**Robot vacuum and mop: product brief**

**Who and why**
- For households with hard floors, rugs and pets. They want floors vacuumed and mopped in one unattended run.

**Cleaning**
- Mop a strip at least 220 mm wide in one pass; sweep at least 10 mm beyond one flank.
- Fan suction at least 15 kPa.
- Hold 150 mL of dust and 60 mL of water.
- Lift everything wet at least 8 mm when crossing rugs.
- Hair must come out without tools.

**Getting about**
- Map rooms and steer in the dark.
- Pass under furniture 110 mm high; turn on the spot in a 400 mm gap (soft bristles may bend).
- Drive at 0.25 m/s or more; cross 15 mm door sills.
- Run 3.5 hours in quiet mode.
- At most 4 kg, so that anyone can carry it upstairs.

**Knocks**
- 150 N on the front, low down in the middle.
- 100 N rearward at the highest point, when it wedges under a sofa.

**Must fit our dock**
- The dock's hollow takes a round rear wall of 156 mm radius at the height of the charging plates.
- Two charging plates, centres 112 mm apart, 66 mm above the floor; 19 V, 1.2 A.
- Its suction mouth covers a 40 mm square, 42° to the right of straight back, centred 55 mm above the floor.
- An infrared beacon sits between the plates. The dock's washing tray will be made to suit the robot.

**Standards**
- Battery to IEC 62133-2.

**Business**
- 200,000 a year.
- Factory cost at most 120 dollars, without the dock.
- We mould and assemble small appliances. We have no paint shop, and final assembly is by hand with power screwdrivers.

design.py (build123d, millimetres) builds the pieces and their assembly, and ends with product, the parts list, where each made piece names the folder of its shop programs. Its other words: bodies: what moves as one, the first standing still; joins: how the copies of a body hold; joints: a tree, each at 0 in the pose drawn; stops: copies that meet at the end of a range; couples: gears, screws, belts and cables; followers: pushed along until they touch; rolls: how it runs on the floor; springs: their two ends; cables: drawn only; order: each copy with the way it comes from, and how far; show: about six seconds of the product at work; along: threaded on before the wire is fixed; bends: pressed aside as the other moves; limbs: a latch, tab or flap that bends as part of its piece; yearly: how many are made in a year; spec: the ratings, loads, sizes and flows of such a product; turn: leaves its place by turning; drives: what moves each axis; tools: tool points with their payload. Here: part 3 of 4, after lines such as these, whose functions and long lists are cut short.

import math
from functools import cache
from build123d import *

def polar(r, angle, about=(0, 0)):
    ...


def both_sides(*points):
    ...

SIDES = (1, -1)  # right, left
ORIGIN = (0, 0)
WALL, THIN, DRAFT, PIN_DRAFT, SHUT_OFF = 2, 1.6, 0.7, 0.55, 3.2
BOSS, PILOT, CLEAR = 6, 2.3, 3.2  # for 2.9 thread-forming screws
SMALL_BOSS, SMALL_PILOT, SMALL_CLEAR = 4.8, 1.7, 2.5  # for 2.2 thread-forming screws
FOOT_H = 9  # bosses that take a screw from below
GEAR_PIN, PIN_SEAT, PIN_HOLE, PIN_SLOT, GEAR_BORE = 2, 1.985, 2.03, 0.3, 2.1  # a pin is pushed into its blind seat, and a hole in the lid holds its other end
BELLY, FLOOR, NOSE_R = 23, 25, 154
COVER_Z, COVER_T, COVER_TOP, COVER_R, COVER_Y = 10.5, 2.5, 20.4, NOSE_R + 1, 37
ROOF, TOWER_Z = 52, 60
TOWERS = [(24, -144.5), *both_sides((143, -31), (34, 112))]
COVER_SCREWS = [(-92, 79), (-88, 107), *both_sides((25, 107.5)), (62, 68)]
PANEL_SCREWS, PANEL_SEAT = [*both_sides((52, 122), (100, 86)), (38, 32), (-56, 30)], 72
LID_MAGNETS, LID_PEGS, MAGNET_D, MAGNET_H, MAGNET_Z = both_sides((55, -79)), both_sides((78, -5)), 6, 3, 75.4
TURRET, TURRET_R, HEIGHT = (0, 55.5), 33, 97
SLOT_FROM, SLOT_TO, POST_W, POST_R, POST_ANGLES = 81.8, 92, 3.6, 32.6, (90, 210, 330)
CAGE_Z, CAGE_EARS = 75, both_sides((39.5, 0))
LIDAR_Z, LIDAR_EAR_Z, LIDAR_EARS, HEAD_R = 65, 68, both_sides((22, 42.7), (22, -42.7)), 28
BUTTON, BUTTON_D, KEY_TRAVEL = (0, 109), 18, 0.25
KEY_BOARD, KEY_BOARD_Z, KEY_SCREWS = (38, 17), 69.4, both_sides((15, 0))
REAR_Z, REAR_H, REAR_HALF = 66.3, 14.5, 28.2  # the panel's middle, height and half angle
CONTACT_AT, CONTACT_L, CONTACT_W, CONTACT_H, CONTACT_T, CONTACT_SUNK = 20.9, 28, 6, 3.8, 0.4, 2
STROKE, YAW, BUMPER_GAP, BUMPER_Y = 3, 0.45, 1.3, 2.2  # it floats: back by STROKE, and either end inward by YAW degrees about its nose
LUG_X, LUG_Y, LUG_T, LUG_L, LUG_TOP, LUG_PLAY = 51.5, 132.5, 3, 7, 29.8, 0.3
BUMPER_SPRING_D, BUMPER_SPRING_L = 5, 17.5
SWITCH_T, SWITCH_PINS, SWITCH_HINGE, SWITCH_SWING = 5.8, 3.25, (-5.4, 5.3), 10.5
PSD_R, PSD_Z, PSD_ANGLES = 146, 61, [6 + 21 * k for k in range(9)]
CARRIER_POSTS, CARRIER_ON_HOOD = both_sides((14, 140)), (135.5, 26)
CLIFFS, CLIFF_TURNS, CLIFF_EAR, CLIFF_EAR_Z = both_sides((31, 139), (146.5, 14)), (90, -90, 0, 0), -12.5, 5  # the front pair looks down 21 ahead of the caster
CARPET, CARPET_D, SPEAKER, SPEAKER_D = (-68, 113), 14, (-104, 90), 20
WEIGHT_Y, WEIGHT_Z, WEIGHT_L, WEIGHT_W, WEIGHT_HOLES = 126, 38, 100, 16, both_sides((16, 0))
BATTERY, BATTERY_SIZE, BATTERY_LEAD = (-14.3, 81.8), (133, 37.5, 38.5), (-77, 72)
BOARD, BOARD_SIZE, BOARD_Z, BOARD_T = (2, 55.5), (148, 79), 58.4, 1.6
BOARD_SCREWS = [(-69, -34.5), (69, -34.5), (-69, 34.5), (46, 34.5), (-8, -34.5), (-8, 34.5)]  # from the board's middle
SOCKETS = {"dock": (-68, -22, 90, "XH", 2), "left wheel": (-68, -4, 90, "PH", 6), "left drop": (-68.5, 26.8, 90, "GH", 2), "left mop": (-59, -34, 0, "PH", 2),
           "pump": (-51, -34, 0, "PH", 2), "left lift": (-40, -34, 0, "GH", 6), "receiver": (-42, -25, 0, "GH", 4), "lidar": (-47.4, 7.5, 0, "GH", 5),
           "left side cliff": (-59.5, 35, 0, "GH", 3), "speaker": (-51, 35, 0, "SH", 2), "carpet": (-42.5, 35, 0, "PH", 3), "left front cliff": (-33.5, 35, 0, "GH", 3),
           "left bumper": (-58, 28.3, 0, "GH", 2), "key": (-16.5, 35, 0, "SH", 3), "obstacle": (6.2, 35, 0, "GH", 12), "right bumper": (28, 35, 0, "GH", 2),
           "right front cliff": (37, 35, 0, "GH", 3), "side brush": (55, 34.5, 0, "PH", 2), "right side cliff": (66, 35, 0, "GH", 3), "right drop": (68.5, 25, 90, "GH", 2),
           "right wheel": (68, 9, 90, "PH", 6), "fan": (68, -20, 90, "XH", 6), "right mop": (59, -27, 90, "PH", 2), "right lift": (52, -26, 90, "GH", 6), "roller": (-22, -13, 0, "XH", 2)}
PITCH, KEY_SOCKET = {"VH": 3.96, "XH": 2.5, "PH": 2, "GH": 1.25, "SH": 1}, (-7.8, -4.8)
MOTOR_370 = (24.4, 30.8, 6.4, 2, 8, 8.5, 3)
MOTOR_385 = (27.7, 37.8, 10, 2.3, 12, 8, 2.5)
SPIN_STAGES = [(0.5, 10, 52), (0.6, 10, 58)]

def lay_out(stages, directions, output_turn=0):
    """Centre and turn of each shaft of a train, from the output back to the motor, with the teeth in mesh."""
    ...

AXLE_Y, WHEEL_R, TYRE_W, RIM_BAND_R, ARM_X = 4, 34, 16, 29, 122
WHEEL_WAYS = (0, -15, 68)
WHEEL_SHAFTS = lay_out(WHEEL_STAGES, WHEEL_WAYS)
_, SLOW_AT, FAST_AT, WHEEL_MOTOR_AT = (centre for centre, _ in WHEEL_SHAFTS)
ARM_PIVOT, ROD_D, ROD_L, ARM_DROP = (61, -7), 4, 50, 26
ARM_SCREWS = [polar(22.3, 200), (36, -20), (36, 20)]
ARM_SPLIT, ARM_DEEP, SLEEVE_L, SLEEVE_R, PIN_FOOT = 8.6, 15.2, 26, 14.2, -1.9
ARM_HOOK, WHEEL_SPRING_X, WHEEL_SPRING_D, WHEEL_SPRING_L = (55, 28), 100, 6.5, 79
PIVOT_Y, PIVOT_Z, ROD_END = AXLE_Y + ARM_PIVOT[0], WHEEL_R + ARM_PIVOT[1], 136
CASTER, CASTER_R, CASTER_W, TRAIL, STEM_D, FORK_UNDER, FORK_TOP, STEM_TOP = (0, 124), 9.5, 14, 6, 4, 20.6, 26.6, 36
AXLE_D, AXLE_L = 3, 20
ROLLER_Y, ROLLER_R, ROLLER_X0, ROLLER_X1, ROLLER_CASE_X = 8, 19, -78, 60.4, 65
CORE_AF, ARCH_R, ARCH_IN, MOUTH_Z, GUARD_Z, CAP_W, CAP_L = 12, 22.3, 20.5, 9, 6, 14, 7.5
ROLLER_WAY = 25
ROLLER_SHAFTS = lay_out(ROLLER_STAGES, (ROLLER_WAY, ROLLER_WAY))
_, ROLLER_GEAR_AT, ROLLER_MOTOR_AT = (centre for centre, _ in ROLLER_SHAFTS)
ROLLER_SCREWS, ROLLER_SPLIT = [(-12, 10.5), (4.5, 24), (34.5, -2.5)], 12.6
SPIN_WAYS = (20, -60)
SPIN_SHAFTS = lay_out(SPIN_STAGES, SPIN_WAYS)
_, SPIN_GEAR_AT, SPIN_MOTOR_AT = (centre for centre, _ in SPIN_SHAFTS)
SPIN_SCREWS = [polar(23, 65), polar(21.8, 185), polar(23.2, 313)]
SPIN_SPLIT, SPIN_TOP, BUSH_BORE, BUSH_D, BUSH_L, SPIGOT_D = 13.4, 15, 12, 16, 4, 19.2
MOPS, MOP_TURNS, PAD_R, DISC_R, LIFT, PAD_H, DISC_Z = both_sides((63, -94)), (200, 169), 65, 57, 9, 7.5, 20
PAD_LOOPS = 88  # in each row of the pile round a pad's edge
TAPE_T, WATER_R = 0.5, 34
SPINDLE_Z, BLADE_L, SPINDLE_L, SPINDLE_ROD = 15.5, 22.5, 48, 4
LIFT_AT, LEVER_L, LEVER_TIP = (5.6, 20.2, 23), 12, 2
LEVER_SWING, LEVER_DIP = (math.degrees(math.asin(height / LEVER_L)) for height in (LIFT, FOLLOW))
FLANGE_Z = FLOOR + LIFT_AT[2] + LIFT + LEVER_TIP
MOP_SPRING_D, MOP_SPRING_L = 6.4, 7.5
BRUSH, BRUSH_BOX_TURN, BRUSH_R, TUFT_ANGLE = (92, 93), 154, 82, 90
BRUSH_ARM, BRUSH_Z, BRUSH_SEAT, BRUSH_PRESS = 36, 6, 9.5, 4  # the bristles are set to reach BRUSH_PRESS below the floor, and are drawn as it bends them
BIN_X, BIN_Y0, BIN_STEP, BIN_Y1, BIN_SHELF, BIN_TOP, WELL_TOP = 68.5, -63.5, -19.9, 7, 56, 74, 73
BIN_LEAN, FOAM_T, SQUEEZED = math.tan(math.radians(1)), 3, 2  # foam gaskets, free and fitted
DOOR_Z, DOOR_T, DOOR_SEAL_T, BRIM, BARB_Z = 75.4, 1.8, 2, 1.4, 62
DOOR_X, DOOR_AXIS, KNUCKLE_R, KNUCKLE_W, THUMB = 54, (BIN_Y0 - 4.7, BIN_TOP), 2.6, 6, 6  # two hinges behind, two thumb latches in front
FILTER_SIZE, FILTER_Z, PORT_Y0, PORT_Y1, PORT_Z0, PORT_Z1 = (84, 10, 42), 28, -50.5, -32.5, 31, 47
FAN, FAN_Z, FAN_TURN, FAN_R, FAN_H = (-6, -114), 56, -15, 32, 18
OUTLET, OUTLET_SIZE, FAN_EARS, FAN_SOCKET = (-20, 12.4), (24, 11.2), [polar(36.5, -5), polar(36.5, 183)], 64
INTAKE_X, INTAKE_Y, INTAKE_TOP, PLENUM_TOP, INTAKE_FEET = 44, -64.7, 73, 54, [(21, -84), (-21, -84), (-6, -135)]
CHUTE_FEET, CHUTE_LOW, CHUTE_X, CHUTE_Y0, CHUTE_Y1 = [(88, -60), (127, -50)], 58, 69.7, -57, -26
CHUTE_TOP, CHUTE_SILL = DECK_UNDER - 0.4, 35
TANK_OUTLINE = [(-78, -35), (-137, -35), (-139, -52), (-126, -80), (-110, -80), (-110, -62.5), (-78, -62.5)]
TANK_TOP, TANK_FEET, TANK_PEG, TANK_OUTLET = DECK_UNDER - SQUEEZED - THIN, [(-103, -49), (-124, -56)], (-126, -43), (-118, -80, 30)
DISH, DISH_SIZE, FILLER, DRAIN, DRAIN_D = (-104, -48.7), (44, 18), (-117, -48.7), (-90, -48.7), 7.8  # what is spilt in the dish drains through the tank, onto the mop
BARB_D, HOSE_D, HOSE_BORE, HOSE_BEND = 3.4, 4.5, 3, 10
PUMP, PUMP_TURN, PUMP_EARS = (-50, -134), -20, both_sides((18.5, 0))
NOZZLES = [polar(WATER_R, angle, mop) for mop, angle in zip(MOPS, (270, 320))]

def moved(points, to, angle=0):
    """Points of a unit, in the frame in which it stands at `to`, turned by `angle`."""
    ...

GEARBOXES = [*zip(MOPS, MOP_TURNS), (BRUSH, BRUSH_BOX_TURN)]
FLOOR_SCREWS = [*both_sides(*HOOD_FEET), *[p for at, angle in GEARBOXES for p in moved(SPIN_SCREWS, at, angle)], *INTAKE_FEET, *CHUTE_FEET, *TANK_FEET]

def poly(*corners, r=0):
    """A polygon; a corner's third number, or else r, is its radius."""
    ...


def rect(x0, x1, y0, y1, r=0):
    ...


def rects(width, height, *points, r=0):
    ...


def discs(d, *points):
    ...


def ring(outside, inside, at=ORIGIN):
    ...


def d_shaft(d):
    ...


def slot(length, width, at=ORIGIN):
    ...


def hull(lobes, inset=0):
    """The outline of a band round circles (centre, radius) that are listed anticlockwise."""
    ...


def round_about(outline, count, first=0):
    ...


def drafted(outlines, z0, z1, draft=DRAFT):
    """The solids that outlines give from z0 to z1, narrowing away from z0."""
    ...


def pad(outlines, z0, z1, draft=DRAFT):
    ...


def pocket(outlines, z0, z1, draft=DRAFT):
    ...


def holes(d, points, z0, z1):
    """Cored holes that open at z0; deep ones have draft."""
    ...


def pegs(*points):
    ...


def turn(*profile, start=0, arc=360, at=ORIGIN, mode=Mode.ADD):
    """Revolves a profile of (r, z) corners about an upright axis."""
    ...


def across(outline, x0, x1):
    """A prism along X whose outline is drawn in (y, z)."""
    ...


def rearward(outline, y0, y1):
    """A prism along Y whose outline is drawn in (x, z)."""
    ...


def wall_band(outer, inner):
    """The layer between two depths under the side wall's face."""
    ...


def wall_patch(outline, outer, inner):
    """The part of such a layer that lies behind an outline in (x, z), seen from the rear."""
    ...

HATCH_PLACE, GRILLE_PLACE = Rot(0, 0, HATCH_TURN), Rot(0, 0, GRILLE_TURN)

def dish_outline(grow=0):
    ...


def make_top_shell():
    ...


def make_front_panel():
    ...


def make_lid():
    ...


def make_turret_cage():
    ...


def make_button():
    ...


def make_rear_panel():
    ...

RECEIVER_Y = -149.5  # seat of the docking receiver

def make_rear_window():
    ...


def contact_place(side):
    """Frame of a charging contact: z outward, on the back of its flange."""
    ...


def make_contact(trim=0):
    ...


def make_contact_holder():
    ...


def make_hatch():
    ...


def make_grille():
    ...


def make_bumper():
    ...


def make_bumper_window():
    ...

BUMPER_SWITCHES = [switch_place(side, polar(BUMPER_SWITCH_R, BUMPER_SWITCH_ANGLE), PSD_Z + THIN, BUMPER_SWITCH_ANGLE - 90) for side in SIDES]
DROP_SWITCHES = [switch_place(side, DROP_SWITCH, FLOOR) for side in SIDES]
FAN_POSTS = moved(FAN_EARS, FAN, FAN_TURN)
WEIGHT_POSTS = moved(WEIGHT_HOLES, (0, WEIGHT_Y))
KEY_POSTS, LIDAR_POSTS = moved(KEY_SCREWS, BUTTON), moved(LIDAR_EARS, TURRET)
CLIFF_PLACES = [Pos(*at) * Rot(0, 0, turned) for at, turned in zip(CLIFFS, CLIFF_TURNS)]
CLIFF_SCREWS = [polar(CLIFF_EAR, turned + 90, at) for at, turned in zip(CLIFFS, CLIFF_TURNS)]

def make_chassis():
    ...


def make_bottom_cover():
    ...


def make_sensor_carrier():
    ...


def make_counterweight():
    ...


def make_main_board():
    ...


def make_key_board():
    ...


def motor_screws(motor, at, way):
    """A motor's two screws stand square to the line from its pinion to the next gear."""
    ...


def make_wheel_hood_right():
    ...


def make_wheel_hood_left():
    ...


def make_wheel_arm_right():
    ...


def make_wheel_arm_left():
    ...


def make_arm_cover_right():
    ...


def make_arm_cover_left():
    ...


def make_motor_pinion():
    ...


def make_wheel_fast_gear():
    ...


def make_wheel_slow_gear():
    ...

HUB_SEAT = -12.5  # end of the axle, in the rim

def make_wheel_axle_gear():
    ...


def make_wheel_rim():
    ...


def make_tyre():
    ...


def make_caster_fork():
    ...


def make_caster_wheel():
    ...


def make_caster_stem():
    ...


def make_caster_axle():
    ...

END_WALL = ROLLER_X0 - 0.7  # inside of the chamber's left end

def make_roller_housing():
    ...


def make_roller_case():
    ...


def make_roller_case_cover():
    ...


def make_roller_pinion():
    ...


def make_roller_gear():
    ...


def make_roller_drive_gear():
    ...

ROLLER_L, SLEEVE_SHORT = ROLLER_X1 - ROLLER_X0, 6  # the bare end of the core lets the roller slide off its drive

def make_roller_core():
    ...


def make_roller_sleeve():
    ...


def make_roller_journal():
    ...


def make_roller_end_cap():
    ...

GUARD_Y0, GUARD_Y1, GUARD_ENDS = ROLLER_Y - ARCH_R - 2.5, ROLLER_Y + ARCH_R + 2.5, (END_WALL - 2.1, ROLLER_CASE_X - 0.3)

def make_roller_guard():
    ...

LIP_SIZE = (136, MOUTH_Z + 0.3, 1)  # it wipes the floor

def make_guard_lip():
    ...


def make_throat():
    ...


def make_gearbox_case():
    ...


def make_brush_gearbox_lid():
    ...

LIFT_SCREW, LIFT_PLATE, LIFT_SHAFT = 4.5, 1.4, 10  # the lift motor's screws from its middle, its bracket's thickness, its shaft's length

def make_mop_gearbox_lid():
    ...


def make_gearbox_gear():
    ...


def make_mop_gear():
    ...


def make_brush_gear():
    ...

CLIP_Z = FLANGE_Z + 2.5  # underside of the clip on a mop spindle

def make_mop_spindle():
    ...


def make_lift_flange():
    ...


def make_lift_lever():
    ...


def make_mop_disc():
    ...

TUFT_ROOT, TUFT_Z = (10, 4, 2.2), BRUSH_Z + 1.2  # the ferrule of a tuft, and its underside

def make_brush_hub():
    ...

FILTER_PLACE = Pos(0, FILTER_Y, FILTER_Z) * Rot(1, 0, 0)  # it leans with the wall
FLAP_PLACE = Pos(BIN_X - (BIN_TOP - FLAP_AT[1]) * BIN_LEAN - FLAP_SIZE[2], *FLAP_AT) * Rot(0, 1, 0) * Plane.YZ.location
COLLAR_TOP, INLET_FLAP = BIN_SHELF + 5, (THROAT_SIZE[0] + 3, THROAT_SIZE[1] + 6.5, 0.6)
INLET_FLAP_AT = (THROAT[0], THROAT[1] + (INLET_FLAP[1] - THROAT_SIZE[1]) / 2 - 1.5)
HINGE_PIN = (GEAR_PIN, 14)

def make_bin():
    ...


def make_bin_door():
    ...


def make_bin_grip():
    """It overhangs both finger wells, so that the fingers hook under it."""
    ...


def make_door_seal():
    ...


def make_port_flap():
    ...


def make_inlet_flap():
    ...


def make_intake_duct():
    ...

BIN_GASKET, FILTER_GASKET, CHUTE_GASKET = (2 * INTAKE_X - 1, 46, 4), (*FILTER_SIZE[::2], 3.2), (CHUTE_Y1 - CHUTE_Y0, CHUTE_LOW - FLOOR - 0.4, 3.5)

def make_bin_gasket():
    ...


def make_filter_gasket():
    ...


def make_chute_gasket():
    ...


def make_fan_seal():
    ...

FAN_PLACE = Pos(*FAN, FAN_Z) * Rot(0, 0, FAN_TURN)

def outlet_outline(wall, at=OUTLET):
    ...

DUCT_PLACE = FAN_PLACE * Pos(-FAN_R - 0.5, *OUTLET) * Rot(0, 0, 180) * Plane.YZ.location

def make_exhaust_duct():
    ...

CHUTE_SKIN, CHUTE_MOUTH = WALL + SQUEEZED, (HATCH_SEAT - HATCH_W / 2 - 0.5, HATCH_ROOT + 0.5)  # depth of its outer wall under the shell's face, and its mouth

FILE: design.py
CHUTE_RUN = [(BIN_X, CHUTE_Y1 - WALL), (81, CHUTE_Y1 - WALL), (81, -36.5), (112, -36.5), (128, -58), (142, -84), (108, -112), (105, -72), (88, CHUTE_Y0 + WALL), (BIN_X, CHUTE_Y0 + WALL)]
CHUTE_HALL = [(105, -80), (145, -80), (90, -140), (75.5, -120), (100, -99)]


def chute_room():
    rooms = [drafted(poly(*plan), FLOOR, top)[0] - wall_band(-30, CHUTE_SKIN + THIN) for plan, top in ((CHUTE_RUN, CHUTE_LOW - WALL), (CHUTE_HALL, CHUTE_TOP - 2.6))]
    return [*rooms, drafted(HATCH_PLACE * rect(*CHUTE_MOUTH, -146, -160), FLOOR, CHUTE_TOP - 2.6)[0] - wall_band(-30, CHUTE_SKIN)]


def make_emptying_chute():
    with BuildPart() as chute:
        pad(poly((CHUTE_X, CHUTE_Y1), (83, CHUTE_Y1), (83, -34.5), (113, -34.5), (129.7, -57), (144, -83), (106, -112), (103, -72.6), (87, CHUTE_Y0), (CHUTE_X, CHUTE_Y0)), FLOOR, CHUTE_LOW)
        pad(poly((103, -78), (148, -78), (90, -143), (72.7, -119.7), (98.1, -98.2)), FLOOR, CHUTE_TOP)
        pad(discs(BOSS, *CHUTE_FEET), FLOOR, FLOOR + FOOT_H + 1)
        add(wall_band(-30, CHUTE_SKIN), mode=Mode.SUBTRACT)
        add(chute_room(), mode=Mode.SUBTRACT)
        holes(PILOT, CHUTE_FEET, FLOOR, FLOOR + FOOT_H)
    return chute.part


def make_hatch_seal():
    (left, right), top = CHUTE_MOUTH, CHUTE_TOP - FOAM_T
    with BuildPart() as seal:
        frame = rect(left - FOAM_T, right + FOAM_T, CHUTE_SILL - FOAM_T, CHUTE_TOP) - rect(left, right, CHUTE_SILL, top)
        add(wall_patch(frame, CHUTE_SKIN - FOAM_T, CHUTE_SKIN))
    return seal.part


def tank_outline(inset=0):
    with BuildSketch() as outline:
        add(poly(*TANK_OUTLINE))
        if inset:
            offset(amount=-inset, kind=Kind.INTERSECTION)
        fillet(outline.vertices(), 4.5 - inset / 2)
    return outline.sketch


def make_tank():
    x, y, z = TANK_OUTLET
    with BuildPart() as tank:
        pad(tank_outline(), TANK_TOP, FLOOR)
        add(rearward(discs(BARB_D, (x, z)), y + 1.5, y - 6))
        pocket(tank_outline(THIN), TANK_TOP, FLOOR + THIN)
        add(rearward(discs(1.4, (x, z)), y + 3, y - 6), mode=Mode.SUBTRACT)
        pad(discs(BOSS, *TANK_FEET), FLOOR + THIN, FLOOR + FOOT_H + 1.4)
        holes(PILOT, TANK_FEET, FLOOR, FLOOR + FOOT_H)
        # the drain's tube, whose spigot locates the tank
        pad(discs(DRAIN_D, DRAIN), FLOOR + THIN, TANK_TOP, PIN_DRAFT)
        pad(discs(DRAIN_D, DRAIN), FLOOR, BELLY, 3)
        holes(DRAIN_D - 2.6, [DRAIN], BELLY, TANK_TOP)
        pegs(TANK_PEG)
    return tank.part


FILLER_D, FILLER_WEB, DISH_Z, PLUG_TAB = 12, 3.5, TANK_TOP + THIN, 2.4


def make_tank_lid():
    with BuildPart() as lid:
        pad(tank_outline(), TANK_TOP, TANK_TOP + THIN, 0)
        pad(tank_outline(THIN + 0.1) - tank_outline(THIN + 1.3), TANK_TOP, TANK_TOP - 1.5, 0)
        pad(discs(FILLER_D + 3.2, FILLER), TANK_TOP, DISH_Z - 4.5)
        pocket(discs(FILLER_D, FILLER), DISH_Z, DISH_Z - 4.5)
        holes(DRAIN_D - 3.6, [DRAIN], DISH_Z, TANK_TOP)
    return lid.part


def make_filler_seal():
    with BuildPart() as seal:
        pad(dish_outline(FILLER_WEB) - dish_outline(), 0, FOAM_T, 0)
    return seal.part


def make_tank_plug():
    r, top = FILLER_D / 2, PLUG_TAB + 1.3
    with BuildPart() as plug:
        pad(slot(26, 10, (10, 0)), PLUG_TAB, top, 0)  # a fingertip gets under its tab
        turn((0, -4), (r - 0.4, -4), (r + 0.15, -3), (r + 0.15, 0), (r + 1.7, 0), (r + 1.8, PLUG_TAB), (r + 1.8, top), (0, top))
        turn((0, -4), (0.5, -4), (0.5, -2.6), (r - 1.8, -2.6), (r - 1.5, 1.3), (r - 0.2, 1.5), (r - 0.1, top), (0, top), mode=Mode.SUBTRACT)  # hollow, with a vent
    return plug.part



def coil(outside, wire, length):
    with BuildPart() as spring:
        pad(ring(outside, outside - 2 * wire), 0, length, 0)
    return spring.part


WHEEL_WIRE, MOP_WIRE, BUMPER_WIRE = 0.7, 0.5, 0.4


def make_wheel_spring():
    return coil(WHEEL_SPRING_D, WHEEL_WIRE, WHEEL_SPRING_L)


def make_mop_spring():
    return coil(MOP_SPRING_D, MOP_WIRE, MOP_SPRING_L)


def make_bumper_spring():
    return coil(BUMPER_SPRING_D, BUMPER_WIRE, BUMPER_SPRING_L)



def make_screw(d, length, head, height, point):
    with BuildPart() as screw:
        turn((0, height), (head * 0.3, height), (head / 2, height * 0.5), (head / 2, 0), (d / 2, 0), (d / 2, point - length), (d / 2 - min(point, d / 2 - 0.3), -length), (0, -length))
        pocket(round_about(rect(-head * 0.27, head * 0.27, -d * 0.1, d * 0.1), 4)[:2], height, height * 0.4, 0)
    return screw.part


def make_pin(d, length):
    with BuildPart() as pin:
        pad(discs(d), 0, length, 0)
        chamfer(pin.edges().filter_by(GeomType.CIRCLE), d / 10)
    return pin.part


def make_spring_pin(d, length):
    """As its hole closes it; it is 0.3 larger when free."""
    with BuildPart() as pin:
        add(make_pin(d, length))
        pocket([discs(0.7 * d) + rect(0, d, -0.1, 0.1)], 0, length, 0)
    return pin.part


def make_bush(bore, outside, length):
    with BuildPart() as bush:
        pad(ring(outside, bore), 0, length, 0)
        chamfer(bush.edges().filter_by(GeomType.CIRCLE), 0.3)
    return bush.part


def make_bearing_ring(outside, inside):
    with BuildPart() as race:
        pad(ring(outside, inside), 0, 5, 0)
    return race.part


def make_magnet():
    with BuildPart() as magnet:
        pad(discs(MAGNET_D), 0, MAGNET_H, 0)
        chamfer(magnet.edges().filter_by(GeomType.CIRCLE), 0.2)
    return magnet.part


def make_clip():
    with BuildPart() as clip:
        pad(ring(7, 3.2) - poly((0.6, -1.3), (4, -2.2), (4, 2.2), (0.6, 1.3)), 0, 0.6, 0)
    return clip.part


def make_motor(size, encoder=False):
    d, length, boss, shaft, _, screws, thread = size
    with BuildPart() as motor:
        turn((0, 1.6), (boss / 2, 1.6), (boss / 2, 0), (d / 2, 0, 0.9), (d / 2, 5 - length), (d / 2 - 0.4, 5 - length), (d / 2 - 0.4, -length), (0, -length))
        pocket(discs(thread, *both_sides((screws, 0))), 0, -4, 0)
        if encoder:
            pad(discs(d - 2), -length, -length - 1.2, 0)  # Hall board, with its plug
            pad(rects(10, 3, (0, 8.5)), -length - 1.2, -length - 4.6, 0)
        else:
            pad(discs(boss), -length, -length - 1.5, 0)
            pad(rects(0.5, 2.4, *both_sides((d / 3, 0))), -length, -length - 3, 0)  # terminals
        pocket(discs(shaft + 0.04), 1.6, -length - 1.2 if encoder else -4, 0)
    return motor.part


def make_motor_shaft(size, encoder=False):
    _, length, _, shaft, reach, *_ = size
    with BuildPart() as rotor:
        pad(discs(shaft), reach - 6, -length - 2 if encoder else -3.9, 0)
        pad(d_shaft(shaft), reach - 6, reach, 0)
        chamfer(rotor.edges().group_by(Axis.Z)[-1], 0.2)
        if encoder:
            pad(discs(12), -length - 1.6, -length - 4.2, 0)  # magnet disc
    return rotor.part


def make_lift_motor():
    with BuildPart() as motor:
        pad(rects(12, 10, ORIGIN, r=0.5), 0, -9, 0)
        pad(discs(12) & rects(12, 10, ORIGIN)[0], -9, -24, 0)
        pad(discs(4), 0, 0.8, 0)
        pad(rects(12, 10, ORIGIN, r=2), -24, -29, 0)  # encoder under its cap
        pocket(discs(1.6, *both_sides((LIFT_SCREW, 0))), 0, -2.5, 0)
        pocket(discs(3.04), 0.8, -5, 0)
    return motor.part


def make_lift_motor_shaft():
    with BuildPart() as shaft:
        pad(discs(3), -4.9, 1.5, 0)
        pad(d_shaft(3), 1.5, LIFT_SHAFT, 0)
    return shaft.part


def make_fan_housing():
    with BuildPart() as fan:
        pad(discs(2 * FAN_R), 0, FAN_H, 0)
        fillet(fan.edges().filter_by(GeomType.CIRCLE), 3)
        add(across(outlet_outline(0), 0, -FAN_R - 8))
        pad([Rot(0, 0, math.degrees(math.atan2(y, x))) * rect(FAN_R - 5, math.hypot(x, y) + 3.6, -3.6, 3.6, 3) for x, y in FAN_EARS], 0, WALL, 0)
        pad(discs(28), 0, -1.5, 0)
        pad(discs(38), FAN_H, FAN_H + 2, 0)  # motor, under its driver board
        pad(Rot(0, 0, FAN_SOCKET) * rect(FAN_R - 2, FAN_R + 3, -5, 5), FAN_H - 7, FAN_H - 3, 0)  # socket
        pocket(discs(2 * FAN_R - 4), WALL, FAN_H - 2.5, 0)
        add(across(outlet_outline(-1.2), -4, -FAN_R - 8), mode=Mode.SUBTRACT)
        pocket(discs(24), -1.5, WALL, 0)
        pocket([discs(CLEAR, *FAN_EARS)], WALL, 0, 0)
        pocket(discs(4.04), FAN_H - 4, FAN_H + 1.1, 0)
    return fan.part


def make_fan_impeller():
    blade = poly(polar(12, 0), polar(18, 22), polar(25, 40), polar(25, 42.5), polar(18, 25.5), polar(12, 5))
    with BuildPart() as impeller:
        pad(ring(50, 24), 2.8, 3.8, 0)
        pad(round_about(blade, 9), 3.8, 9.8, 0)
        pad(discs(50), 9.8, 11, 0)
        pad(discs(4), 6, FAN_H + 1, 0)
    return impeller.part


def make_lidar_base():
    motor = polar(42, 25)
    with BuildPart() as base:
        pad(hull([(ORIGIN, 32), (motor, 11.5)]), LIDAR_Z, CAGE_Z - 2.2, 0)  # with the motor and belt in its nose
        pad([rect(x - 3.2, x + 3.2, 0, y + math.copysign(3.2, y), 3) for x, y in LIDAR_EARS], LIDAR_EAR_Z - THIN, LIDAR_EAR_Z, 0)
        pad(discs(2 * HEAD_R + 2), CAGE_Z - 2.2, CAGE_Z + 2, 0)
        pad(rects(6, 10, (-31, -12)), LIDAR_Z, LIDAR_Z + 4, 0)  # plug
        pocket(discs(SMALL_CLEAR, *LIDAR_EARS), LIDAR_EAR_Z, LIDAR_Z, 0)
        pocket(discs(9, CAGE_EARS[0]), CAGE_Z, CAGE_Z - 7, 0)
        pocket(discs(25.04), CAGE_Z + 2, LIDAR_Z + 4, 0)
    return base.part


def make_lidar_head():
    with BuildPart() as head:
        turn((0, LIDAR_Z + 4.1), (12.5, LIDAR_Z + 4.1), (12.5, CAGE_Z + 2.5), (HEAD_R, CAGE_Z + 2.5), (HEAD_R, SLOT_TO + 1.2, 1), (0, SLOT_TO + 1.2))
        add(across(discs(7, *both_sides((5.5, (SLOT_FROM + SLOT_TO) / 2))), -HEAD_R, 4 - HEAD_R), mode=Mode.SUBTRACT)  # laser and receiver
    return head.part


def make_battery():
    length, width, height = BATTERY_SIZE
    with BuildPart() as pack:
        add(across(rect(-width / 2, width / 2, 0, height, 8), -length / 2, length / 2))
        pad(rect(-length / 2, 9 - length / 2, -width / 2, 0, 1), height / 2, height, 0)  # carries its three contact pads
    return pack.part


def make_battery_socket():
    with BuildPart() as housing:
        pad(rects(8, 16, ORIGIN, r=1), 0, 1, 0)
        pad(rects(6.3, 12.8, ORIGIN, r=2), 1, 3.5, 0)
        pocket(discs(2.6, *[(0, pin * PITCH["VH"]) for pin in (-1, 0, 1)]), 0, 3.5, 0)
    return housing.part


def make_psd():
    with BuildPart() as sensor:
        pad(rect(0, 5.2, -9.45, 9.45), 0, 8, 0)
        add(across(discs(5, *both_sides((5, 4))), 4.4, 5.2), mode=Mode.SUBTRACT)
    return sensor.part


def make_cliff_sensor():
    with BuildPart() as sensor:
        pad(rects(8, 16, ORIGIN, r=1), 0, 9, 0)
        pad(rects(7, 15, ORIGIN, r=1), 0, -WALL, 0)
        pad(rect(-3, 3, CLIFF_EAR - 2.8, 0, 2), CLIFF_EAR_Z, CLIFF_EAR_Z + THIN, 0)
        pocket(discs(SMALL_CLEAR, (0, CLIFF_EAR)), CLIFF_EAR_Z, CLIFF_EAR_Z + THIN, 0)
        pocket(discs(4, (0, -4), (0, 4)), -WALL, -1, 0)
    return sensor.part


def make_carpet_sensor():
    with BuildPart() as sensor:
        turn((0, -10), (CARPET_D / 2, -10, 0.6), (CARPET_D / 2, 6), (CARPET_D / 2 + 1.2, 6), (CARPET_D / 2 + 1.2, 8), (0, 8))
    return sensor.part


def make_speaker():
    with BuildPart() as speaker:
        turn((0, 1.2), (8, 0.6), (8, 0), (SPEAKER_D / 2, 0), (SPEAKER_D / 2, 1.5), (8, 2.6), (5, 2.6), (5, 4), (0, 4))
    return speaker.part


def make_dock_receiver():
    with BuildPart() as receiver:
        pad(rects(42, 9, ORIGIN, r=1), 0, -1.2, 0)
        pad(rects(5, 5, *both_sides((9, 0))), 0, 2.2, 0)
    return receiver.part


PUMP_PORTS, PUMP_H = [(-10, 0), (10, 3.6), (10, -3.6)], 15


def make_pump():
    with BuildPart() as pump:
        pad(rects(30, 14, ORIGIN, r=3), 0, PUMP_H, 0)
        pad(slot(2 * PUMP_EARS[0][0] + 6, 6), CLIFF_EAR_Z, CLIFF_EAR_Z + THIN, 0)
        for port in PUMP_PORTS:
            turn(*[(r, PUMP_H + z) for r, z in ((0.8, 0), (1.6, 0), (1.6, 2), (1.85, 2), (1.45, 4.5), (0.8, 4.5))], at=port)
        pocket(discs(SMALL_CLEAR, *PUMP_EARS), CLIFF_EAR_Z, CLIFF_EAR_Z + THIN, 0)
    return pump.part


def hose(first, out, corners, back, last):
    """A hose from one barb's root to another's: straight out of each, and round the corners between."""
    (a, a_way), (b, b_way) = first, last
    with BuildPart() as tube:
        with BuildLine():
            FilletPolyline(a, Vector(a) + Vector(a_way) * out, *corners, Vector(b) + Vector(b_way) * back, b, radius=HOSE_BEND)
        with BuildSketch(Plane(a, z_dir=a_way)):
            add(ring(HOSE_D, HOSE_BORE))
        sweep()
    return tube.part


def make_hose_clip():
    with BuildPart() as clip:
        pad(ring(HOSE_D + 0.7, HOSE_D - 0.1), 0, 3, 0)
    return clip.part


def pump_barb(port):
    return (*moved(PUMP_PORTS, PUMP, PUMP_TURN)[port], FLOOR + PUMP_H + 0.3), (0, 0, 1)


def nozzle_barb(mop):
    return (*NOZZLES[mop], FLOOR + 1), (0, 0, 1)


def make_tank_hose():
    x, y, z = TANK_OUTLET
    return hose(((x, y - 1.5, z), (0, -1, 0)), 12.5, [(-84, -124, z), (-79, -127.5, 55)], 14.7, pump_barb(0))


def make_mop_hose_right():
    return hose(pump_barb(1), 14.7, [(-21, -147, 55)], 16, nozzle_barb(0))


def make_mop_hose_left():
    return hose(pump_barb(2), 16.7, [(-42, -126, 57)], 25, nozzle_barb(1))


def make_filter():
    width, depth, height = FILTER_SIZE
    fold = [(-width / 2 + 1.5 + 3 * k, 1 + (depth - 2.5) * (k % 2)) for k in range(28)]
    with BuildPart() as hepa:
        add(rearward(rect(-width / 2, width / 2, 0, height) - rect(-width / 2 + 3, width / 2 - 3, 2.5, height - 2.5), 0, depth))
        pad(poly(*fold, *[(x, y + 0.9) for x, y in fold[::-1]]), 1, height - 1, 0)
    return hepa.part


def make_switch():
    x, y = SWITCH_HINGE
    with BuildPart() as case:
        pad(rect(-6.4, 6.4, -1.5, 5, 0.4), 0, SWITCH_T, 0)
        pad(rects(0.5, 3.5, *[(5.08 * k, -3.25) for k in (-1, 0, 1)]), 2.3, 3.5, 0)
        pocket(discs(2, *both_sides((SWITCH_PINS, 0))), 0, SWITCH_T, 0)
        pocket(discs(1.3, (x, y)), 1.2, SWITCH_T - 1.2, 0)
    return case.part


def make_switch_lever():
    with BuildPart() as lever:
        pad(Pos(*SWITCH_HINGE) * Rot(0, 0, 12.5) * (discs(1.2) + rect(0, 10.8, -0.15, 0.15)), 1.3, SWITCH_T - 1.3, 0)
    return lever.part


def make_key():
    with BuildPart() as key:
        pad(rects(6, 6, ORIGIN), 0, 3.5, 0)
        pad(rects(9, 0.7, (0, -2.25), (0, 2.25)), 0, 0.3, 0)
        pocket(discs(3.7), 3.5, 2.7 - KEY_TRAVEL, 0)
    return key.part


def make_key_plunger():
    with BuildPart() as plunger:
        pad(discs(3.5), 2.7, 5, 0)
    return plunger.part


def make_mop_pad():
    with BuildPart() as pile:
        pad(ring(2 * DISC_R + 1, 13), 0, PAD_H, 0)
        loops = []
        for row in range(3):
            for k in (n + row / 2 + 0.25 for n in range(PAD_LOOPS)):
                swing, short = 9 * math.sin(math.tau * k / 8), 1 + math.sin(1.7 * k * (row + 1)) + 1.1 * row
                root = Rot(0, 0, 360 * k / PAD_LOOPS) * Pos(DISC_R - 0.5, 0, 1.55 + 2.2 * row) * Rot(0, 0, swing) * Rot(0, 90 - 2 * row, 0)
                loops.append(root * Solid.make_cone(1.45, 1.25, PAD_R - DISC_R + 0.4 - short))
        add(loops)
    return pile.part


def make_hook_tape():
    with BuildPart() as tape:
        pad([ring(2 * DISC_R - 2, 2 * WATER_R + 9) + ring(2 * WATER_R - 9, 24) + round_about(rect(20, 50, -2, 2), 6)], 0, TAPE_T, 0)
    return tape.part


def make_tuft():
    length, width, height = TUFT_ROOT
    with BuildPart() as tuft:
        pad(rect(BRUSH_ARM - length, BRUSH_ARM + 1.5, -width / 2, width / 2), 0, height, 0)
        for k in range(-6, 7):
            root = Vector(BRUSH_ARM + 0.7, 0.24 * k, height / 2 + 0.45 * (-1) ** k)
            tip = Vector(*polar(BRUSH_R - 0.8 * (k % 3), 0.95 * k), 0.15 + 0.25 * (k % 2 == 0) - TUFT_Z)
            bow = Edge.make_three_point_arc(root, (root + tip) / 2 - Vector(0, 0, BRUSH_PRESS / 4), tip)
            add(Solid.sweep(Face(Wire.make_circle(0.5, Plane(root, z_dir=bow % 0))), bow))
    return tuft.part


# Places

FLIP, ALONG_X = Rot(180, 0, 0), Plane.YZ.location
BUMPER_PLACE = Pos(0, BUMPER_Y)
BRUSH_PLACE, ROLLER_MIDDLE, CASTER_AXLE = Pos(*BRUSH) * Rot(0, 0, TUFT_ANGLE), (ROLLER_X0 + ROLLER_X1) / 2, (0, CASTER[1] - TRAIL, CASTER_R)
BOX_SHAFTS = [SPIN_SHAFTS, SPIN_SHAFTS, lay_out(SPIN_STAGES, SPIN_WAYS, TUFT_ANGLE - BRUSH_BOX_TURN)]
BOXES, MOP_BOXES = (0, 1, 2), (0, 1)  # right mop, left mop, side brush
LEVER_UP = 180 + LEVER_SWING


def above(points, z):
    return [Pos(x, y, z) for x, y in points]


def below(points, z):
    return [Pos(x, y, z) * FLIP for x, y in points]


def on_arm(side, at=ORIGIN, z=0, angle=0):
    return Pos(side * ARM_X, AXLE_Y, WHEEL_R) * ALONG_X * Pos(*at, side * z) * Rot(0, 0, angle) * Rot(90 - 90 * side, 0, 0)


def on_roller(at=ORIGIN, z=0, angle=0):
    return Pos(ROLLER_CASE_X, ROLLER_Y, ROLLER_R) * ALONG_X * Pos(*at, z) * Rot(0, 0, angle)


def roller_at(x):
    return Pos(x, ROLLER_Y, ROLLER_R) * ALONG_X


def in_box(box, at=ORIGIN, z=0, angle=0):
    centre, turned = GEARBOXES[box]
    return Pos(*centre, FLOOR) * Rot(0, 0, turned) * Pos(*at, z) * Rot(0, 0, angle)


def on_lift(box, x=0, z=0, angle=0):
    return in_box(box) * Plane(LIFT_AT, x_dir=(0, 1, 0), z_dir=(-1, 0, 0)).location * Pos(x, 0, z) * Rot(0, 0, angle)


def on_mop(box, z=0):
    return in_box(box, z=z - FLOOR)


SWITCH_PLACES = [*BUMPER_SWITCHES, *DROP_SWITCHES]
PUMP_PLACE = Pos(*PUMP, FLOOR) * Rot(0, 0, PUMP_TURN)
ROLLER_MOTOR_TURN, SPIN_MOTOR_TURN = ROLLER_WAY + 90, SPIN_WAYS[-1] + 90
GASKET_Z, CHUTE_Z = FLOOR + 1 + BIN_GASKET[1] / 2, (FLOOR + CHUTE_LOW) / 2
HOOK_Y, HOOK_Z = AXLE_Y + ARM_HOOK[0], WHEEL_R + ARM_HOOK[1]
BUMPER_SPRING_Z = FLOOR + BUMPER_SPRING_D / 2 - 0.9

if __name__ == "__main__":
    screw, small_screw, long_screw = make_screw(2.9, 9.5, 5.5, 2.4, 2.3), make_screw(2.2, 6.5, 4.2, 1.8, 1.8), make_screw(2.9, 25, 5.5, 2.4, 2.3)
    motor_screw, roller_motor_screw, lift_screw = make_screw(3, 5, 5.6, 2.4, 0.35), make_screw(2.5, 5, 5, 2.1, 0.3), make_screw(1.6, 3, 3.2, 1.3, 0.2)
    magnet, contact, contact_holder, psd, cliff_sensor = make_magnet(), make_contact(), make_contact_holder(), make_psd(), make_cliff_sensor()
    switch, switch_lever, bumper_spring, wheel_spring = make_switch(), make_switch_lever(), make_bumper_spring(), make_wheel_spring()
    wheel_motor, wheel_motor_shaft = make_motor(MOTOR_370, encoder=True), make_motor_shaft(MOTOR_370, encoder=True)
    pinion, fast_gear, slow_gear, axle_gear = make_motor_pinion(), make_wheel_fast_gear(), make_wheel_slow_gear(), make_wheel_axle_gear()
    rim, tyre, axle_bush, rod = make_wheel_rim(), make_tyre(), make_bush(8, 12, 8), make_pin(ROD_D, ROD_L)

    long_pin, short_pin = make_pin(GEAR_PIN, 16), make_pin(GEAR_PIN, 14)
    gearbox_case, gearbox_gear, gearbox_bush = make_gearbox_case(), make_gearbox_gear(), make_bush(BUSH_BORE, BUSH_D, BUSH_L)
    spin_motor, spin_motor_shaft = make_motor(MOTOR_370), make_motor_shaft(MOTOR_370)
    mop_lid, mop_gear, spindle, flange, clip = make_mop_gearbox_lid(), make_mop_gear(), make_mop_spindle(), make_lift_flange(), make_clip()
    lift_motor, lift_motor_shaft, lift_lever, mop_spring = make_lift_motor(), make_lift_motor_shaft(), make_lift_lever(), make_mop_spring()
    mop_disc, hook_tape, mop_pad, tuft = make_mop_disc(), make_hook_tape(), make_mop_pad(), make_tuft()
    hose_clip, hinge_pin = make_hose_clip(), make_spring_pin(*HINGE_PIN)

    assembly = Compound(children=[
        Pos() * make_chassis(),  # Chassis-1
        Pos() * make_bottom_cover(),  # Bottom cover-1
        *[place * screw for place in below(COVER_SCREWS, BELLY - WALL)],  # Cover screw
        *[place * screw for place in below(FLOOR_SCREWS, BELLY)],  # Floor screw
        *[place * screw for place in below(TOWERS, TOWER_Z - WALL)],  # Tower screw

        Pos() * make_top_shell(),  # Top shell-1
        Pos() * make_front_panel(),  # Front panel-1
        *[place * small_screw for place in below(PANEL_SCREWS, PANEL_SEAT - THIN)],  # Panel screw
        Pos() * make_lid(),  # Lid-1
        *[place * magnet for place in above(LID_MAGNETS, MAGNET_Z)],  # Lid magnet
        *[place * magnet for place in above(LID_MAGNETS, MAGNET_Z - MAGNET_H)],  # Deck magnet
        Pos(*TURRET) * make_turret_cage(),  # Turret cage-1
        *[place * small_screw for place in above(moved(CAGE_EARS, TURRET), CAGE_Z + WALL)],  # Cage screw
        Pos(*TURRET) * make_lidar_base(),  # Lidar base-1
        Pos(*TURRET) * make_lidar_head(),  # Lidar head-1
        *[place * small_screw for place in above(LIDAR_POSTS, LIDAR_EAR_Z)],  # Lidar screw
        Pos(*BUTTON) * make_button(),  # Button-1
        Pos(*BUTTON, KEY_BOARD_Z) * make_key_board(),  # Key board-1
        Pos(*BUTTON, KEY_BOARD_Z + BOARD_T) * make_key(),  # Key switch-1
        Pos(*BUTTON, KEY_BOARD_Z + BOARD_T) * make_key_plunger(),  # Key plunger-1
        *[place * small_screw for place in above(KEY_POSTS, KEY_BOARD_Z + BOARD_T)],  # Key board screw
        Pos() * make_rear_panel(),  # Rear panel-1
        Pos() * make_rear_window(),  # Rear window-1
        Pos(0, RECEIVER_Y, REAR_Z) * Rot(90, 0, 0) * make_dock_receiver(),  # Dock receiver-1
        *[contact_place(side) * contact for side in SIDES],  # Charging contact
        *[contact_place(side) * contact_holder for side in SIDES],  # Contact holder
        HATCH_PLACE * make_hatch(),  # Hatch-1
        GRILLE_PLACE * make_grille(),  # Grille-1

        BUMPER_PLACE * make_bumper(),  # Bumper-1
        BUMPER_PLACE * make_bumper_window(),  # Bumper window-1
        *[Pos(side * LUG_X, LUG_Y, BUMPER_SPRING_Z) * Rot(90, 0, 0) * bumper_spring for side in SIDES],  # Bumper spring
        *[place * switch for place in SWITCH_PLACES],  # Microswitch
        *[place * switch_lever for place in SWITCH_PLACES],  # Microswitch lever

        Pos() * make_sensor_carrier(),  # Sensor carrier-1
        *[place * small_screw for place in above([*CARRIER_POSTS, *both_sides(CARRIER_ON_HOOD)], PSD_Z + THIN)],  # Carrier screw
        *[Rot(0, 0, angle) * Pos(PSD_R, 0, PSD_Z + THIN) * psd for angle in PSD_ANGLES],  # Obstacle sensor
        *[place * Pos(0, 0, FLOOR) * cliff_sensor for place in CLIFF_PLACES],  # Cliff sensor
        *[place * small_screw for place in above(CLIFF_SCREWS, FLOOR + CLIFF_EAR_Z + THIN)],  # Cliff sensor screw
        Pos(*CARPET, FLOOR) * make_carpet_sensor(),  # Carpet sensor-1
        Pos(*SPEAKER, FLOOR) * make_speaker(),  # Speaker-1
        Pos(0, WEIGHT_Y, WEIGHT_Z) * make_counterweight(),  # Counterweight-1
        *[place * long_screw for place in above(WEIGHT_POSTS, WEIGHT_Z + WEIGHT_W)],  # Counterweight screw
        Pos(*BATTERY, COVER_Z + COVER_T) * make_battery(),  # Battery-1
        Pos(*BATTERY_LEAD, ROOF) * make_battery_socket(),  # Battery socket-1
        Pos(*BOARD, BOARD_Z) * make_main_board(),  # Main board-1
        *[place * small_screw for place in above(moved(BOARD_SCREWS, BOARD), BOARD_Z + BOARD_T)],  # Main board screw

        Pos() * make_wheel_hood_right(),  # Right wheel hood-1
        Pos() * make_wheel_hood_left(),  # Left wheel hood-1
        on_arm(1) * make_wheel_arm_right(),  # Right wheel arm-1
        on_arm(-1) * FLIP * make_wheel_arm_left(),  # Left wheel arm-1
        on_arm(1) * make_arm_cover_right(),  # Right arm cover-1
        on_arm(-1) * FLIP * make_arm_cover_left(),  # Left arm cover-1
        *[on_arm(side, at, ARM_SPLIT + THIN) * small_screw for side in SIDES for at in ARM_SCREWS],  # Arm screw
        *[on_arm(side, ARM_PIVOT, ROD_END - ROD_L - ARM_X) * rod for side in SIDES],  # Pivot rod
        *[Pos(side * WHEEL_SPRING_X, HOOK_Y, HOOK_Z) * Rot(90, 0, 0) * wheel_spring for side in SIDES],  # Wheel spring
        *[on_arm(side, WHEEL_MOTOR_AT, 0, WHEEL_WAYS[-1] - side * 90) * wheel_motor for side in SIDES],  # Wheel motor
        *[on_arm(side, WHEEL_MOTOR_AT, 0, WHEEL_SHAFTS[3][1]) * wheel_motor_shaft for side in SIDES],  # Wheel motor shaft
        *[on_arm(side, at, THIN) * motor_screw for side in SIDES for at in motor_screws(MOTOR_370, WHEEL_MOTOR_AT, WHEEL_WAYS[-1])],  # Wheel motor screw
        *[place * pinion for place in [on_arm(side, WHEEL_MOTOR_AT, 2.2, WHEEL_SHAFTS[3][1]) for side in SIDES] + [in_box(k, SPIN_MOTOR_AT, 7.6, BOX_SHAFTS[k][2][1]) for k in BOXES]],  # Motor pinion
        *[on_arm(side, FAST_AT, 0, WHEEL_SHAFTS[2][1]) * fast_gear for side in SIDES],  # Wheel fast gear
        *[on_arm(side, SLOW_AT, 0, WHEEL_SHAFTS[1][1]) * slow_gear for side in SIDES],  # Wheel slow gear
        *[on_arm(side) * axle_gear for side in SIDES],  # Wheel axle gear
        *[on_arm(side, at, PIN_FOOT) * long_pin for side in SIDES for at in (SLOW_AT, FAST_AT)],  # Wheel gear pin
        *[on_arm(side, z=-6.5) * axle_bush for side in SIDES],  # Axle bush
        *[on_arm(side) * rim for side in SIDES],  # Wheel rim
        *[on_arm(side) * tyre for side in SIDES],  # Tyre
        *[on_arm(side, z=HUB_SEAT - WALL) * FLIP * screw for side in SIDES],  # Hub screw

        Pos(*CASTER) * make_caster_fork(),  # Caster fork-1
        Pos(*CASTER, FORK_UNDER) * make_caster_stem(),  # Caster stem-1
        Pos(*CASTER_AXLE) * ALONG_X * make_caster_wheel(),  # Caster wheel-1
        Pos(*CASTER_AXLE) * ALONG_X * Pos(0, 0, -AXLE_L / 2) * make_caster_axle(),  # Caster axle-1

        Pos() * make_roller_housing(),  # Roller housing-1
        on_roller() * make_roller_case(),  # Roller gear case-1
        on_roller() * make_roller_case_cover(),  # Roller case cover-1
        *[on_roller(at, ROLLER_SPLIT + THIN) * small_screw for at in ROLLER_SCREWS],  # Roller case screw
        on_roller(ROLLER_MOTOR_AT, 0, ROLLER_MOTOR_TURN) * make_motor(MOTOR_385),  # Roller motor-1
        on_roller(ROLLER_MOTOR_AT, 0, ROLLER_SHAFTS[2][1]) * make_motor_shaft(MOTOR_385),  # Roller motor shaft-1
        *[on_roller(at, THIN + 0.2) * roller_motor_screw for at in motor_screws(MOTOR_385, ROLLER_MOTOR_AT, ROLLER_WAY)],  # Roller motor screw
        on_roller(ROLLER_MOTOR_AT, 7.2, ROLLER_SHAFTS[2][1]) * make_roller_pinion(),  # Roller pinion-1
        on_roller(ROLLER_GEAR_AT, 0, ROLLER_SHAFTS[1][1]) * make_roller_gear(),  # Roller gear-1
        *[place * short_pin for place in [in_box(k, SPIN_GEAR_AT) for k in BOXES] + [on_roller(ROLLER_GEAR_AT)]],  # Gear pin
        on_roller() * make_roller_drive_gear(),  # Roller drive gear-1
        on_roller(z=-3.2) * make_bearing_ring(16, 10.7),  # Roller bearing outer ring-1
        on_roller(z=-3.2) * make_bearing_ring(10.6, 8),  # Roller bearing inner ring-1
        roller_at(ROLLER_MIDDLE) * make_roller_core(),  # Roller core-1
        roller_at(ROLLER_MIDDLE + SLEEVE_SHORT / 2) * make_roller_sleeve(),  # Roller sleeve-1
        roller_at(ROLLER_X0) * FLIP * make_roller_journal(),  # Roller journal-1
        roller_at(END_WALL) * FLIP * make_roller_end_cap(),  # Roller end cap-1
        roller_at(END_WALL) * FLIP * Pos(0, 0, 0.8) * make_bush(5, 9, 5),  # End cap bush-1
        Pos() * make_roller_guard(),  # Roller guard-1
        Pos(ROLLER_MIDDLE, GUARD_Y0, MOUTH_Z - LIP_SIZE[1] / 2) * Rot(90, 0, 0) * make_guard_lip(),  # Guard lip-1
        Pos() * make_throat(),  # Throat-1

        *[in_box(k) * gearbox_case for k in BOXES],  # Gearbox case
        *[in_box(k) * mop_lid for k in MOP_BOXES],  # Mop gearbox lid
        in_box(2) * make_brush_gearbox_lid(),  # Brush gearbox lid-1
        *[in_box(k, at, SPIN_TOP) * small_screw for k in BOXES for at in SPIN_SCREWS],  # Gearbox screw
        *[in_box(k, z=z) * gearbox_bush for k in BOXES for z in (-WALL, SPIN_SPLIT)],  # Gearbox bush
        *[in_box(k, SPIN_MOTOR_AT, SPIN_TOP, SPIN_MOTOR_TURN) * FLIP * spin_motor for k in BOXES],  # Spin motor
        *[in_box(k, SPIN_MOTOR_AT, SPIN_TOP, BOX_SHAFTS[k][2][1] + 180) * FLIP * spin_motor_shaft for k in BOXES],  # Spin motor shaft
        *[in_box(k, at, SPIN_SPLIT) * FLIP * motor_screw for k in BOXES for at in motor_screws(MOTOR_370, SPIN_MOTOR_AT, SPIN_WAYS[-1])],  # Spin motor screw
        *[in_box(k, SPIN_GEAR_AT, 0, BOX_SHAFTS[k][1][1]) * gearbox_gear for k in BOXES],  # Gearbox gear
        *[in_box(k) * mop_gear for k in MOP_BOXES],  # Mop gear
        *[on_mop(k, SPINDLE_Z) * spindle for k in MOP_BOXES],  # Mop spindle
        *[on_mop(k, SPINDLE_Z + BLADE_L) * mop_spring for k in MOP_BOXES],  # Mop spring
        *[on_mop(k, FLANGE_Z) * flange for k in MOP_BOXES],  # Lift flange
        *[on_mop(k, CLIP_Z) * clip for k in MOP_BOXES],  # Spindle clip
        *[on_lift(k) * lift_motor for k in MOP_BOXES],  # Lift motor
        *[on_lift(k, angle=LEVER_UP) * lift_motor_shaft for k in MOP_BOXES],  # Lift motor shaft
        *[on_lift(k, side * LIFT_SCREW, LIFT_PLATE) * lift_screw for k in MOP_BOXES for side in SIDES],  # Lift motor screw
        *[on_lift(k, 0, 4, LEVER_UP) * lift_lever for k in MOP_BOXES],  # Lift lever
        *[on_mop(k) * mop_disc for k in MOP_BOXES],  # Mop disc
        *[on_mop(k, SPINDLE_Z - MAGNET_H) * magnet for k in MOP_BOXES],  # Mop magnet
        *[on_mop(k, LIFT + PAD_H) * hook_tape for k in MOP_BOXES],  # Hook tape
        *[on_mop(k, LIFT) * mop_pad for k in MOP_BOXES],  # Mop pad
        in_box(2, angle=BOX_SHAFTS[2][0][1]) * make_brush_gear(),  # Brush gear-1
        BRUSH_PLACE * make_brush_hub(),  # Side brush hub-1
        *[BRUSH_PLACE * Rot(0, 0, 120 * k) * Pos(0, 0, TUFT_Z) * tuft for k in range(3)],  # Bristle tuft

        Pos() * make_bin(),  # Dust bin-1
        Pos() * make_bin_door(),  # Bin door-1
        Pos() * make_bin_grip(),  # Bin grip-1
        *[Pos(side * DOOR_X - HINGE_PIN[1] / 2, *DOOR_AXIS) * ALONG_X * hinge_pin for side in SIDES],  # Hinge pin
        Pos(*INLET_FLAP_AT, COLLAR_TOP) * make_inlet_flap(),  # Inlet flap-1
        Pos(0, 0, DOOR_Z - DOOR_SEAL_T) * make_door_seal(),  # Door seal-1
        FILTER_PLACE * make_filter(),  # HEPA filter-1
        FILTER_PLACE * Pos(0, 0, FILTER_SIZE[2] / 2) * Rot(90, 0, 0) * make_filter_gasket(),  # Filter gasket-1
        FLAP_PLACE * make_port_flap(),  # Port flap-1
        Pos() * make_emptying_chute(),  # Emptying chute-1
        Pos(CHUTE_X, (CHUTE_Y0 + CHUTE_Y1) / 2, FLOOR) * Rot(0, DRAFT, 0) * Pos(0, 0, CHUTE_Z - FLOOR) * ALONG_X * FLIP * make_chute_gasket(),  # Chute gasket-1
        HATCH_PLACE * make_hatch_seal(),  # Hatch seal-1
        Pos() * make_intake_duct(),  # Intake duct-1
        Pos(0, INTAKE_Y - (GASKET_Z - FLOOR) * BIN_LEAN, GASKET_Z) * Rot(-89, 0, 0) * make_bin_gasket(),  # Bin gasket-1
        Pos(*FAN, PLENUM_TOP) * make_fan_seal(),  # Fan seal-1
        FAN_PLACE * make_fan_housing(),  # Fan housing-1
        FAN_PLACE * make_fan_impeller(),  # Fan impeller-1
        *[place * screw for place in above(FAN_POSTS, FAN_Z + WALL)],  # Fan screw
        DUCT_PLACE * make_exhaust_duct(),  # Exhaust duct-1
        Pos() * make_tank(),  # Water tank-1
        Pos() * make_tank_lid(),  # Tank lid-1
        Pos(*FILLER, DISH_Z) * make_tank_plug(),  # Tank plug-1
        Pos(*DISH, DISH_Z) * make_filler_seal(),  # Filler seal-1
        PUMP_PLACE * make_pump(),  # Water pump-1
        *[place * small_screw for place in above(moved(PUMP_EARS, PUMP, PUMP_TURN), FLOOR + CLIFF_EAR_Z + THIN)],  # Pump screw
        Pos() * make_tank_hose(),  # Tank hose-1
        Pos() * make_mop_hose_right(),  # Right mop hose-1
        Pos() * make_mop_hose_left(),  # Left mop hose-1
        *[place * hose_clip for place in [Pos(*TANK_OUTLET) * Rot(90, 0, 0) * Pos(0, 0, 2.2), *above(NOZZLES, FLOOR + 2)]],  # Hose clip
    ])


# The product

GREY, DARK, BLACK, WHITE, SMOKED = "#8a8b86 plastic", "#2b2c2c plastic", "#161616 plastic", "#eceae4 plastic", "#38343a plastic"
POM, X, Y, Z = "acetal (POM)", Vector(1, 0, 0), Vector(0, 1, 0), Vector(0, 0, 1)
HANDS = [(1, 1, "right"), (2, -1, "left")]  # number of the copy, side, name
SPINNERS = ["right mop", "left mop", "side brush"]


def xyz(vector):
    return [round(v, 3) + 0 for v in vector]


def way_of(place, direction=Z):
    return (place * Pos(direction)).position - place.position


def copies(name, *numbers):
    return [f"{name}-{k}" for k in numbers or [1]]


def run_of(name, count, group=0):
    """The copies of one group, where each has `count`."""
    return copies(name, *range(group * count + 1, (group + 1) * count + 1))


def made(material, finish, *names, **more):
    return {name: {"folder": name.lower().replace(" ", "_"), "material": material, "finish": finish, **more} for name in names}


def standard(size, *names):
    return {name: {"bought": size} for name in names}


def unit(name, finish, material, grams, **more):
    return {"bought": name, "finish": finish, "material": material, "grams": grams, **more}


def tapped(d, pitch, x, depth):
    return [{"male": False, "d": d, "pitch": pitch, "from": [side * x, 0, 0], "to": [side * x, 0, -depth]} for side in SIDES]


def hinge(name, on, place, axis=None, **more):
    return {"name": name, "type": "hinge", "on": on, "moves": name, "at": xyz(place.position), "axis": xyz(axis or way_of(place)), **more}


def slide(name, on, at, axis, travel, **more):
    return {"name": name, "type": "slide", "on": on, "moves": name, "at": xyz(at), "axis": xyz(axis), "range": travel, **more}


def train(stages, joints, gears):
    """The couples of a spur train, from its output back to the motor."""
    return [{"follows": joints[k + 1], "drive": joints[k], "ratio": -wheel / pinion, "between": [gears[k + 1], gears[k]]} for k, (_, pinion, wheel) in enumerate(stages[::-1])]


def stop(joint, at, *between):
    return {"joint": joint, "at": at, "between": list(between)}


def put(names, way=None, travel=30):
    names = [names] if isinstance(names, str) else names
    return {"put": names, "from": xyz(way), "travel": travel} if way else {"put": names}


def group(name, *steps):
    return {"group": name, "steps": list(steps)}


def floor_screws(first, count):
    return put(copies("Floor screw", *range(first, first + count)), -Z)


def wheel_module(k, side, hand):
    out, arm = X * side, f"{hand.title()} wheel arm-1"
    return [
        group(f"{hand} wheel", put(f"Wheel rim-{k}"), put(f"Tyre-{k}", -out)),
        group(f"{hand} wheel motor", put([f"Wheel motor-{k}", f"Wheel motor shaft-{k}"]), put(f"Motor pinion-{k}", out)),
        group(f"{hand} wheel module", put(arm), put(f"Axle bush-{k}", out), put(run_of("Wheel gear pin", 2, k - 1), out),
              put(f"@{hand} wheel motor", -out, 50), put(run_of("Wheel motor screw", 2, k - 1), out),
              put(f"Wheel axle gear-{k}", out), put(f"Wheel fast gear-{k}", out), put(f"Wheel slow gear-{k}", out),
              put(f"{hand.title()} arm cover-1", out), put(run_of("Arm screw", 3, k - 1), out), put(f"@{hand} wheel", -out, 40), put(f"Hub screw-{k}", -out)),
    ]


def gearbox(box):
    k, name, mop = box + 1, SPINNERS[box], box in MOP_BOXES
    lid = [put(f"Mop gearbox lid-{k}" if mop else "Brush gearbox lid-1"), put(f"Gearbox bush-{2 * k}", -Z), put([f"Spin motor-{k}", f"Spin motor shaft-{k}"], Z),
           put(run_of("Spin motor screw", 2, box), -Z), put(f"Motor pinion-{k + 2}", -Z)]
    case = [put(f"Gearbox case-{k}"), put(f"Gearbox bush-{2 * k - 1}", Z), put(f"Gear pin-{k}", Z), put(f"Mop gear-{k}" if mop else "Brush gear-1", Z, 40),
            put(f"Gearbox gear-{k}", Z), put(f"@{name} lid", Z), put(run_of("Gearbox screw", 3, box), Z, 50)]
    if mop:
        out = way_of(on_lift(box))
        case += [put(f"Lift lever-{k}", Z), put([f"Lift motor-{k}", f"Lift motor shaft-{k}"], -out, 40), put(run_of("Lift motor screw", 2, box), out),
                 put(f"Mop spring-{k}", -Z), put(f"Mop spindle-{k}", -Z, 60), put(f"Lift flange-{k}", Z), put(f"Spindle clip-{k}", -way_of(in_box(box), X), 10)]
    return [group(f"{name} lid", *lid), group(f"{name} gearbox", *case)]


def contact_group(k, side):
    return group(f"contact {k}", put(f"Contact holder-{k}"), put(f"Charging contact-{k}", way_of(contact_place(side)), 10))


def mop_group(k, hand):
    return group(f"{hand} mop", put(f"Mop disc-{k}"), put(f"Mop magnet-{k}", Z), put([f"Hook tape-{k}", f"Mop pad-{k}"], -Z))


WHEEL_MOTOR = "brushed DC motor 370 with magnetic encoder, 12 V, 7000 rpm, 5 mN m"
SPIN_MOTOR = "brushed DC motor 370, 12 V, 7000 rpm, 5 mN m"
ROLLER_MOTOR = "brushed DC motor 385, 12 V, 9500 rpm, 8 mN m"
LIFT_MOTOR = "N20 gear motor 380:1 with Hall encoder, 12 V, 70 rpm, 100 mN m"
FAN_UNIT = "brushless fan motor with impeller, volute, driver and speed output, 14.4 V, 60 W, 65000 rpm, 20 kPa"
LIDAR_UNIT = "time-of-flight lidar with belt motor and index encoder, 5 V, 1.5 W, 360 rpm"
SWITCH_UNIT = "snap-action microswitch with hinge lever, 12.8 x 5.8, 1 A"
KEY_UNIT = "tactile switch 6 x 6 x 5, surface mount, 1.6 N"
PAD_UNIT = "microfibre mop pad 130 with hook-and-loop tape"
ROLLER_BODY = ["Roller housing-1", "Roller gear case-1", "Roller case cover-1", *run_of("Roller case screw", 3), "Roller motor-1", *run_of("Roller motor screw", 2), "Gear pin-4",
               "Roller bearing outer ring-1", "Roller end cap-1", "End cap bush-1", "Roller guard-1", "Guard lip-1", "Throat-1"]
HOSES = ["Tank hose-1", "Right mop hose-1", "Left mop hose-1"]
SWITCHES = ["right bumper switch", "left bumper switch", "right drop switch", "left drop switch"]

# Leads. A terminal is a place whose z points the way the lead leaves it

BEND = 3.8  # radius, in diameters
RED_WIRE, BLACK_WIRE, SIGNAL = "red plastic", "black plastic", "white plastic"


def facing(at, way, place=Pos()):
    return place * Plane(at, z_dir=way).location


def socket(name, pin=0):
    """A socket of the main board; pin counts from its middle."""
    x, y, turned, series, _ = SOCKETS[name]
    return Pos(*BOARD, BOARD_Z) * Pos(x, y) * (FLIP if name == "roller" else Pos(0, 0, BOARD_T)) * Rot(0, 0, turned) * Pos(pin * PITCH[series], 0)


def motor_tag(place, size, side):
    return facing((side * size[0] / 3, 0, -size[1] - 1.8), -Z, place)


def spin_tag(box, side):
    return motor_tag(in_box(box, SPIN_MOTOR_AT, SPIN_TOP, SPIN_MOTOR_TURN) * FLIP, MOTOR_370, side)


def roller_tag(side):
    return motor_tag(on_roller(ROLLER_MOTOR_AT, 0, ROLLER_MOTOR_TURN), MOTOR_385, side)


def wheel_plug(side):
    return facing((0, 10, -MOTOR_370[1] - 2.9), Y, on_arm(side, WHEEL_MOTOR_AT, 0, WHEEL_WAYS[-1] - side * 90))

def switch_tag(switch, tag):
    return facing((5.08 * tag, -5, SWITCH_T / 2), -Y, SWITCH_PLACES[switch])


def contact_tag(side):
    return facing((0, 0, CONTACT_H - CONTACT_T), -Z, contact_place(side))
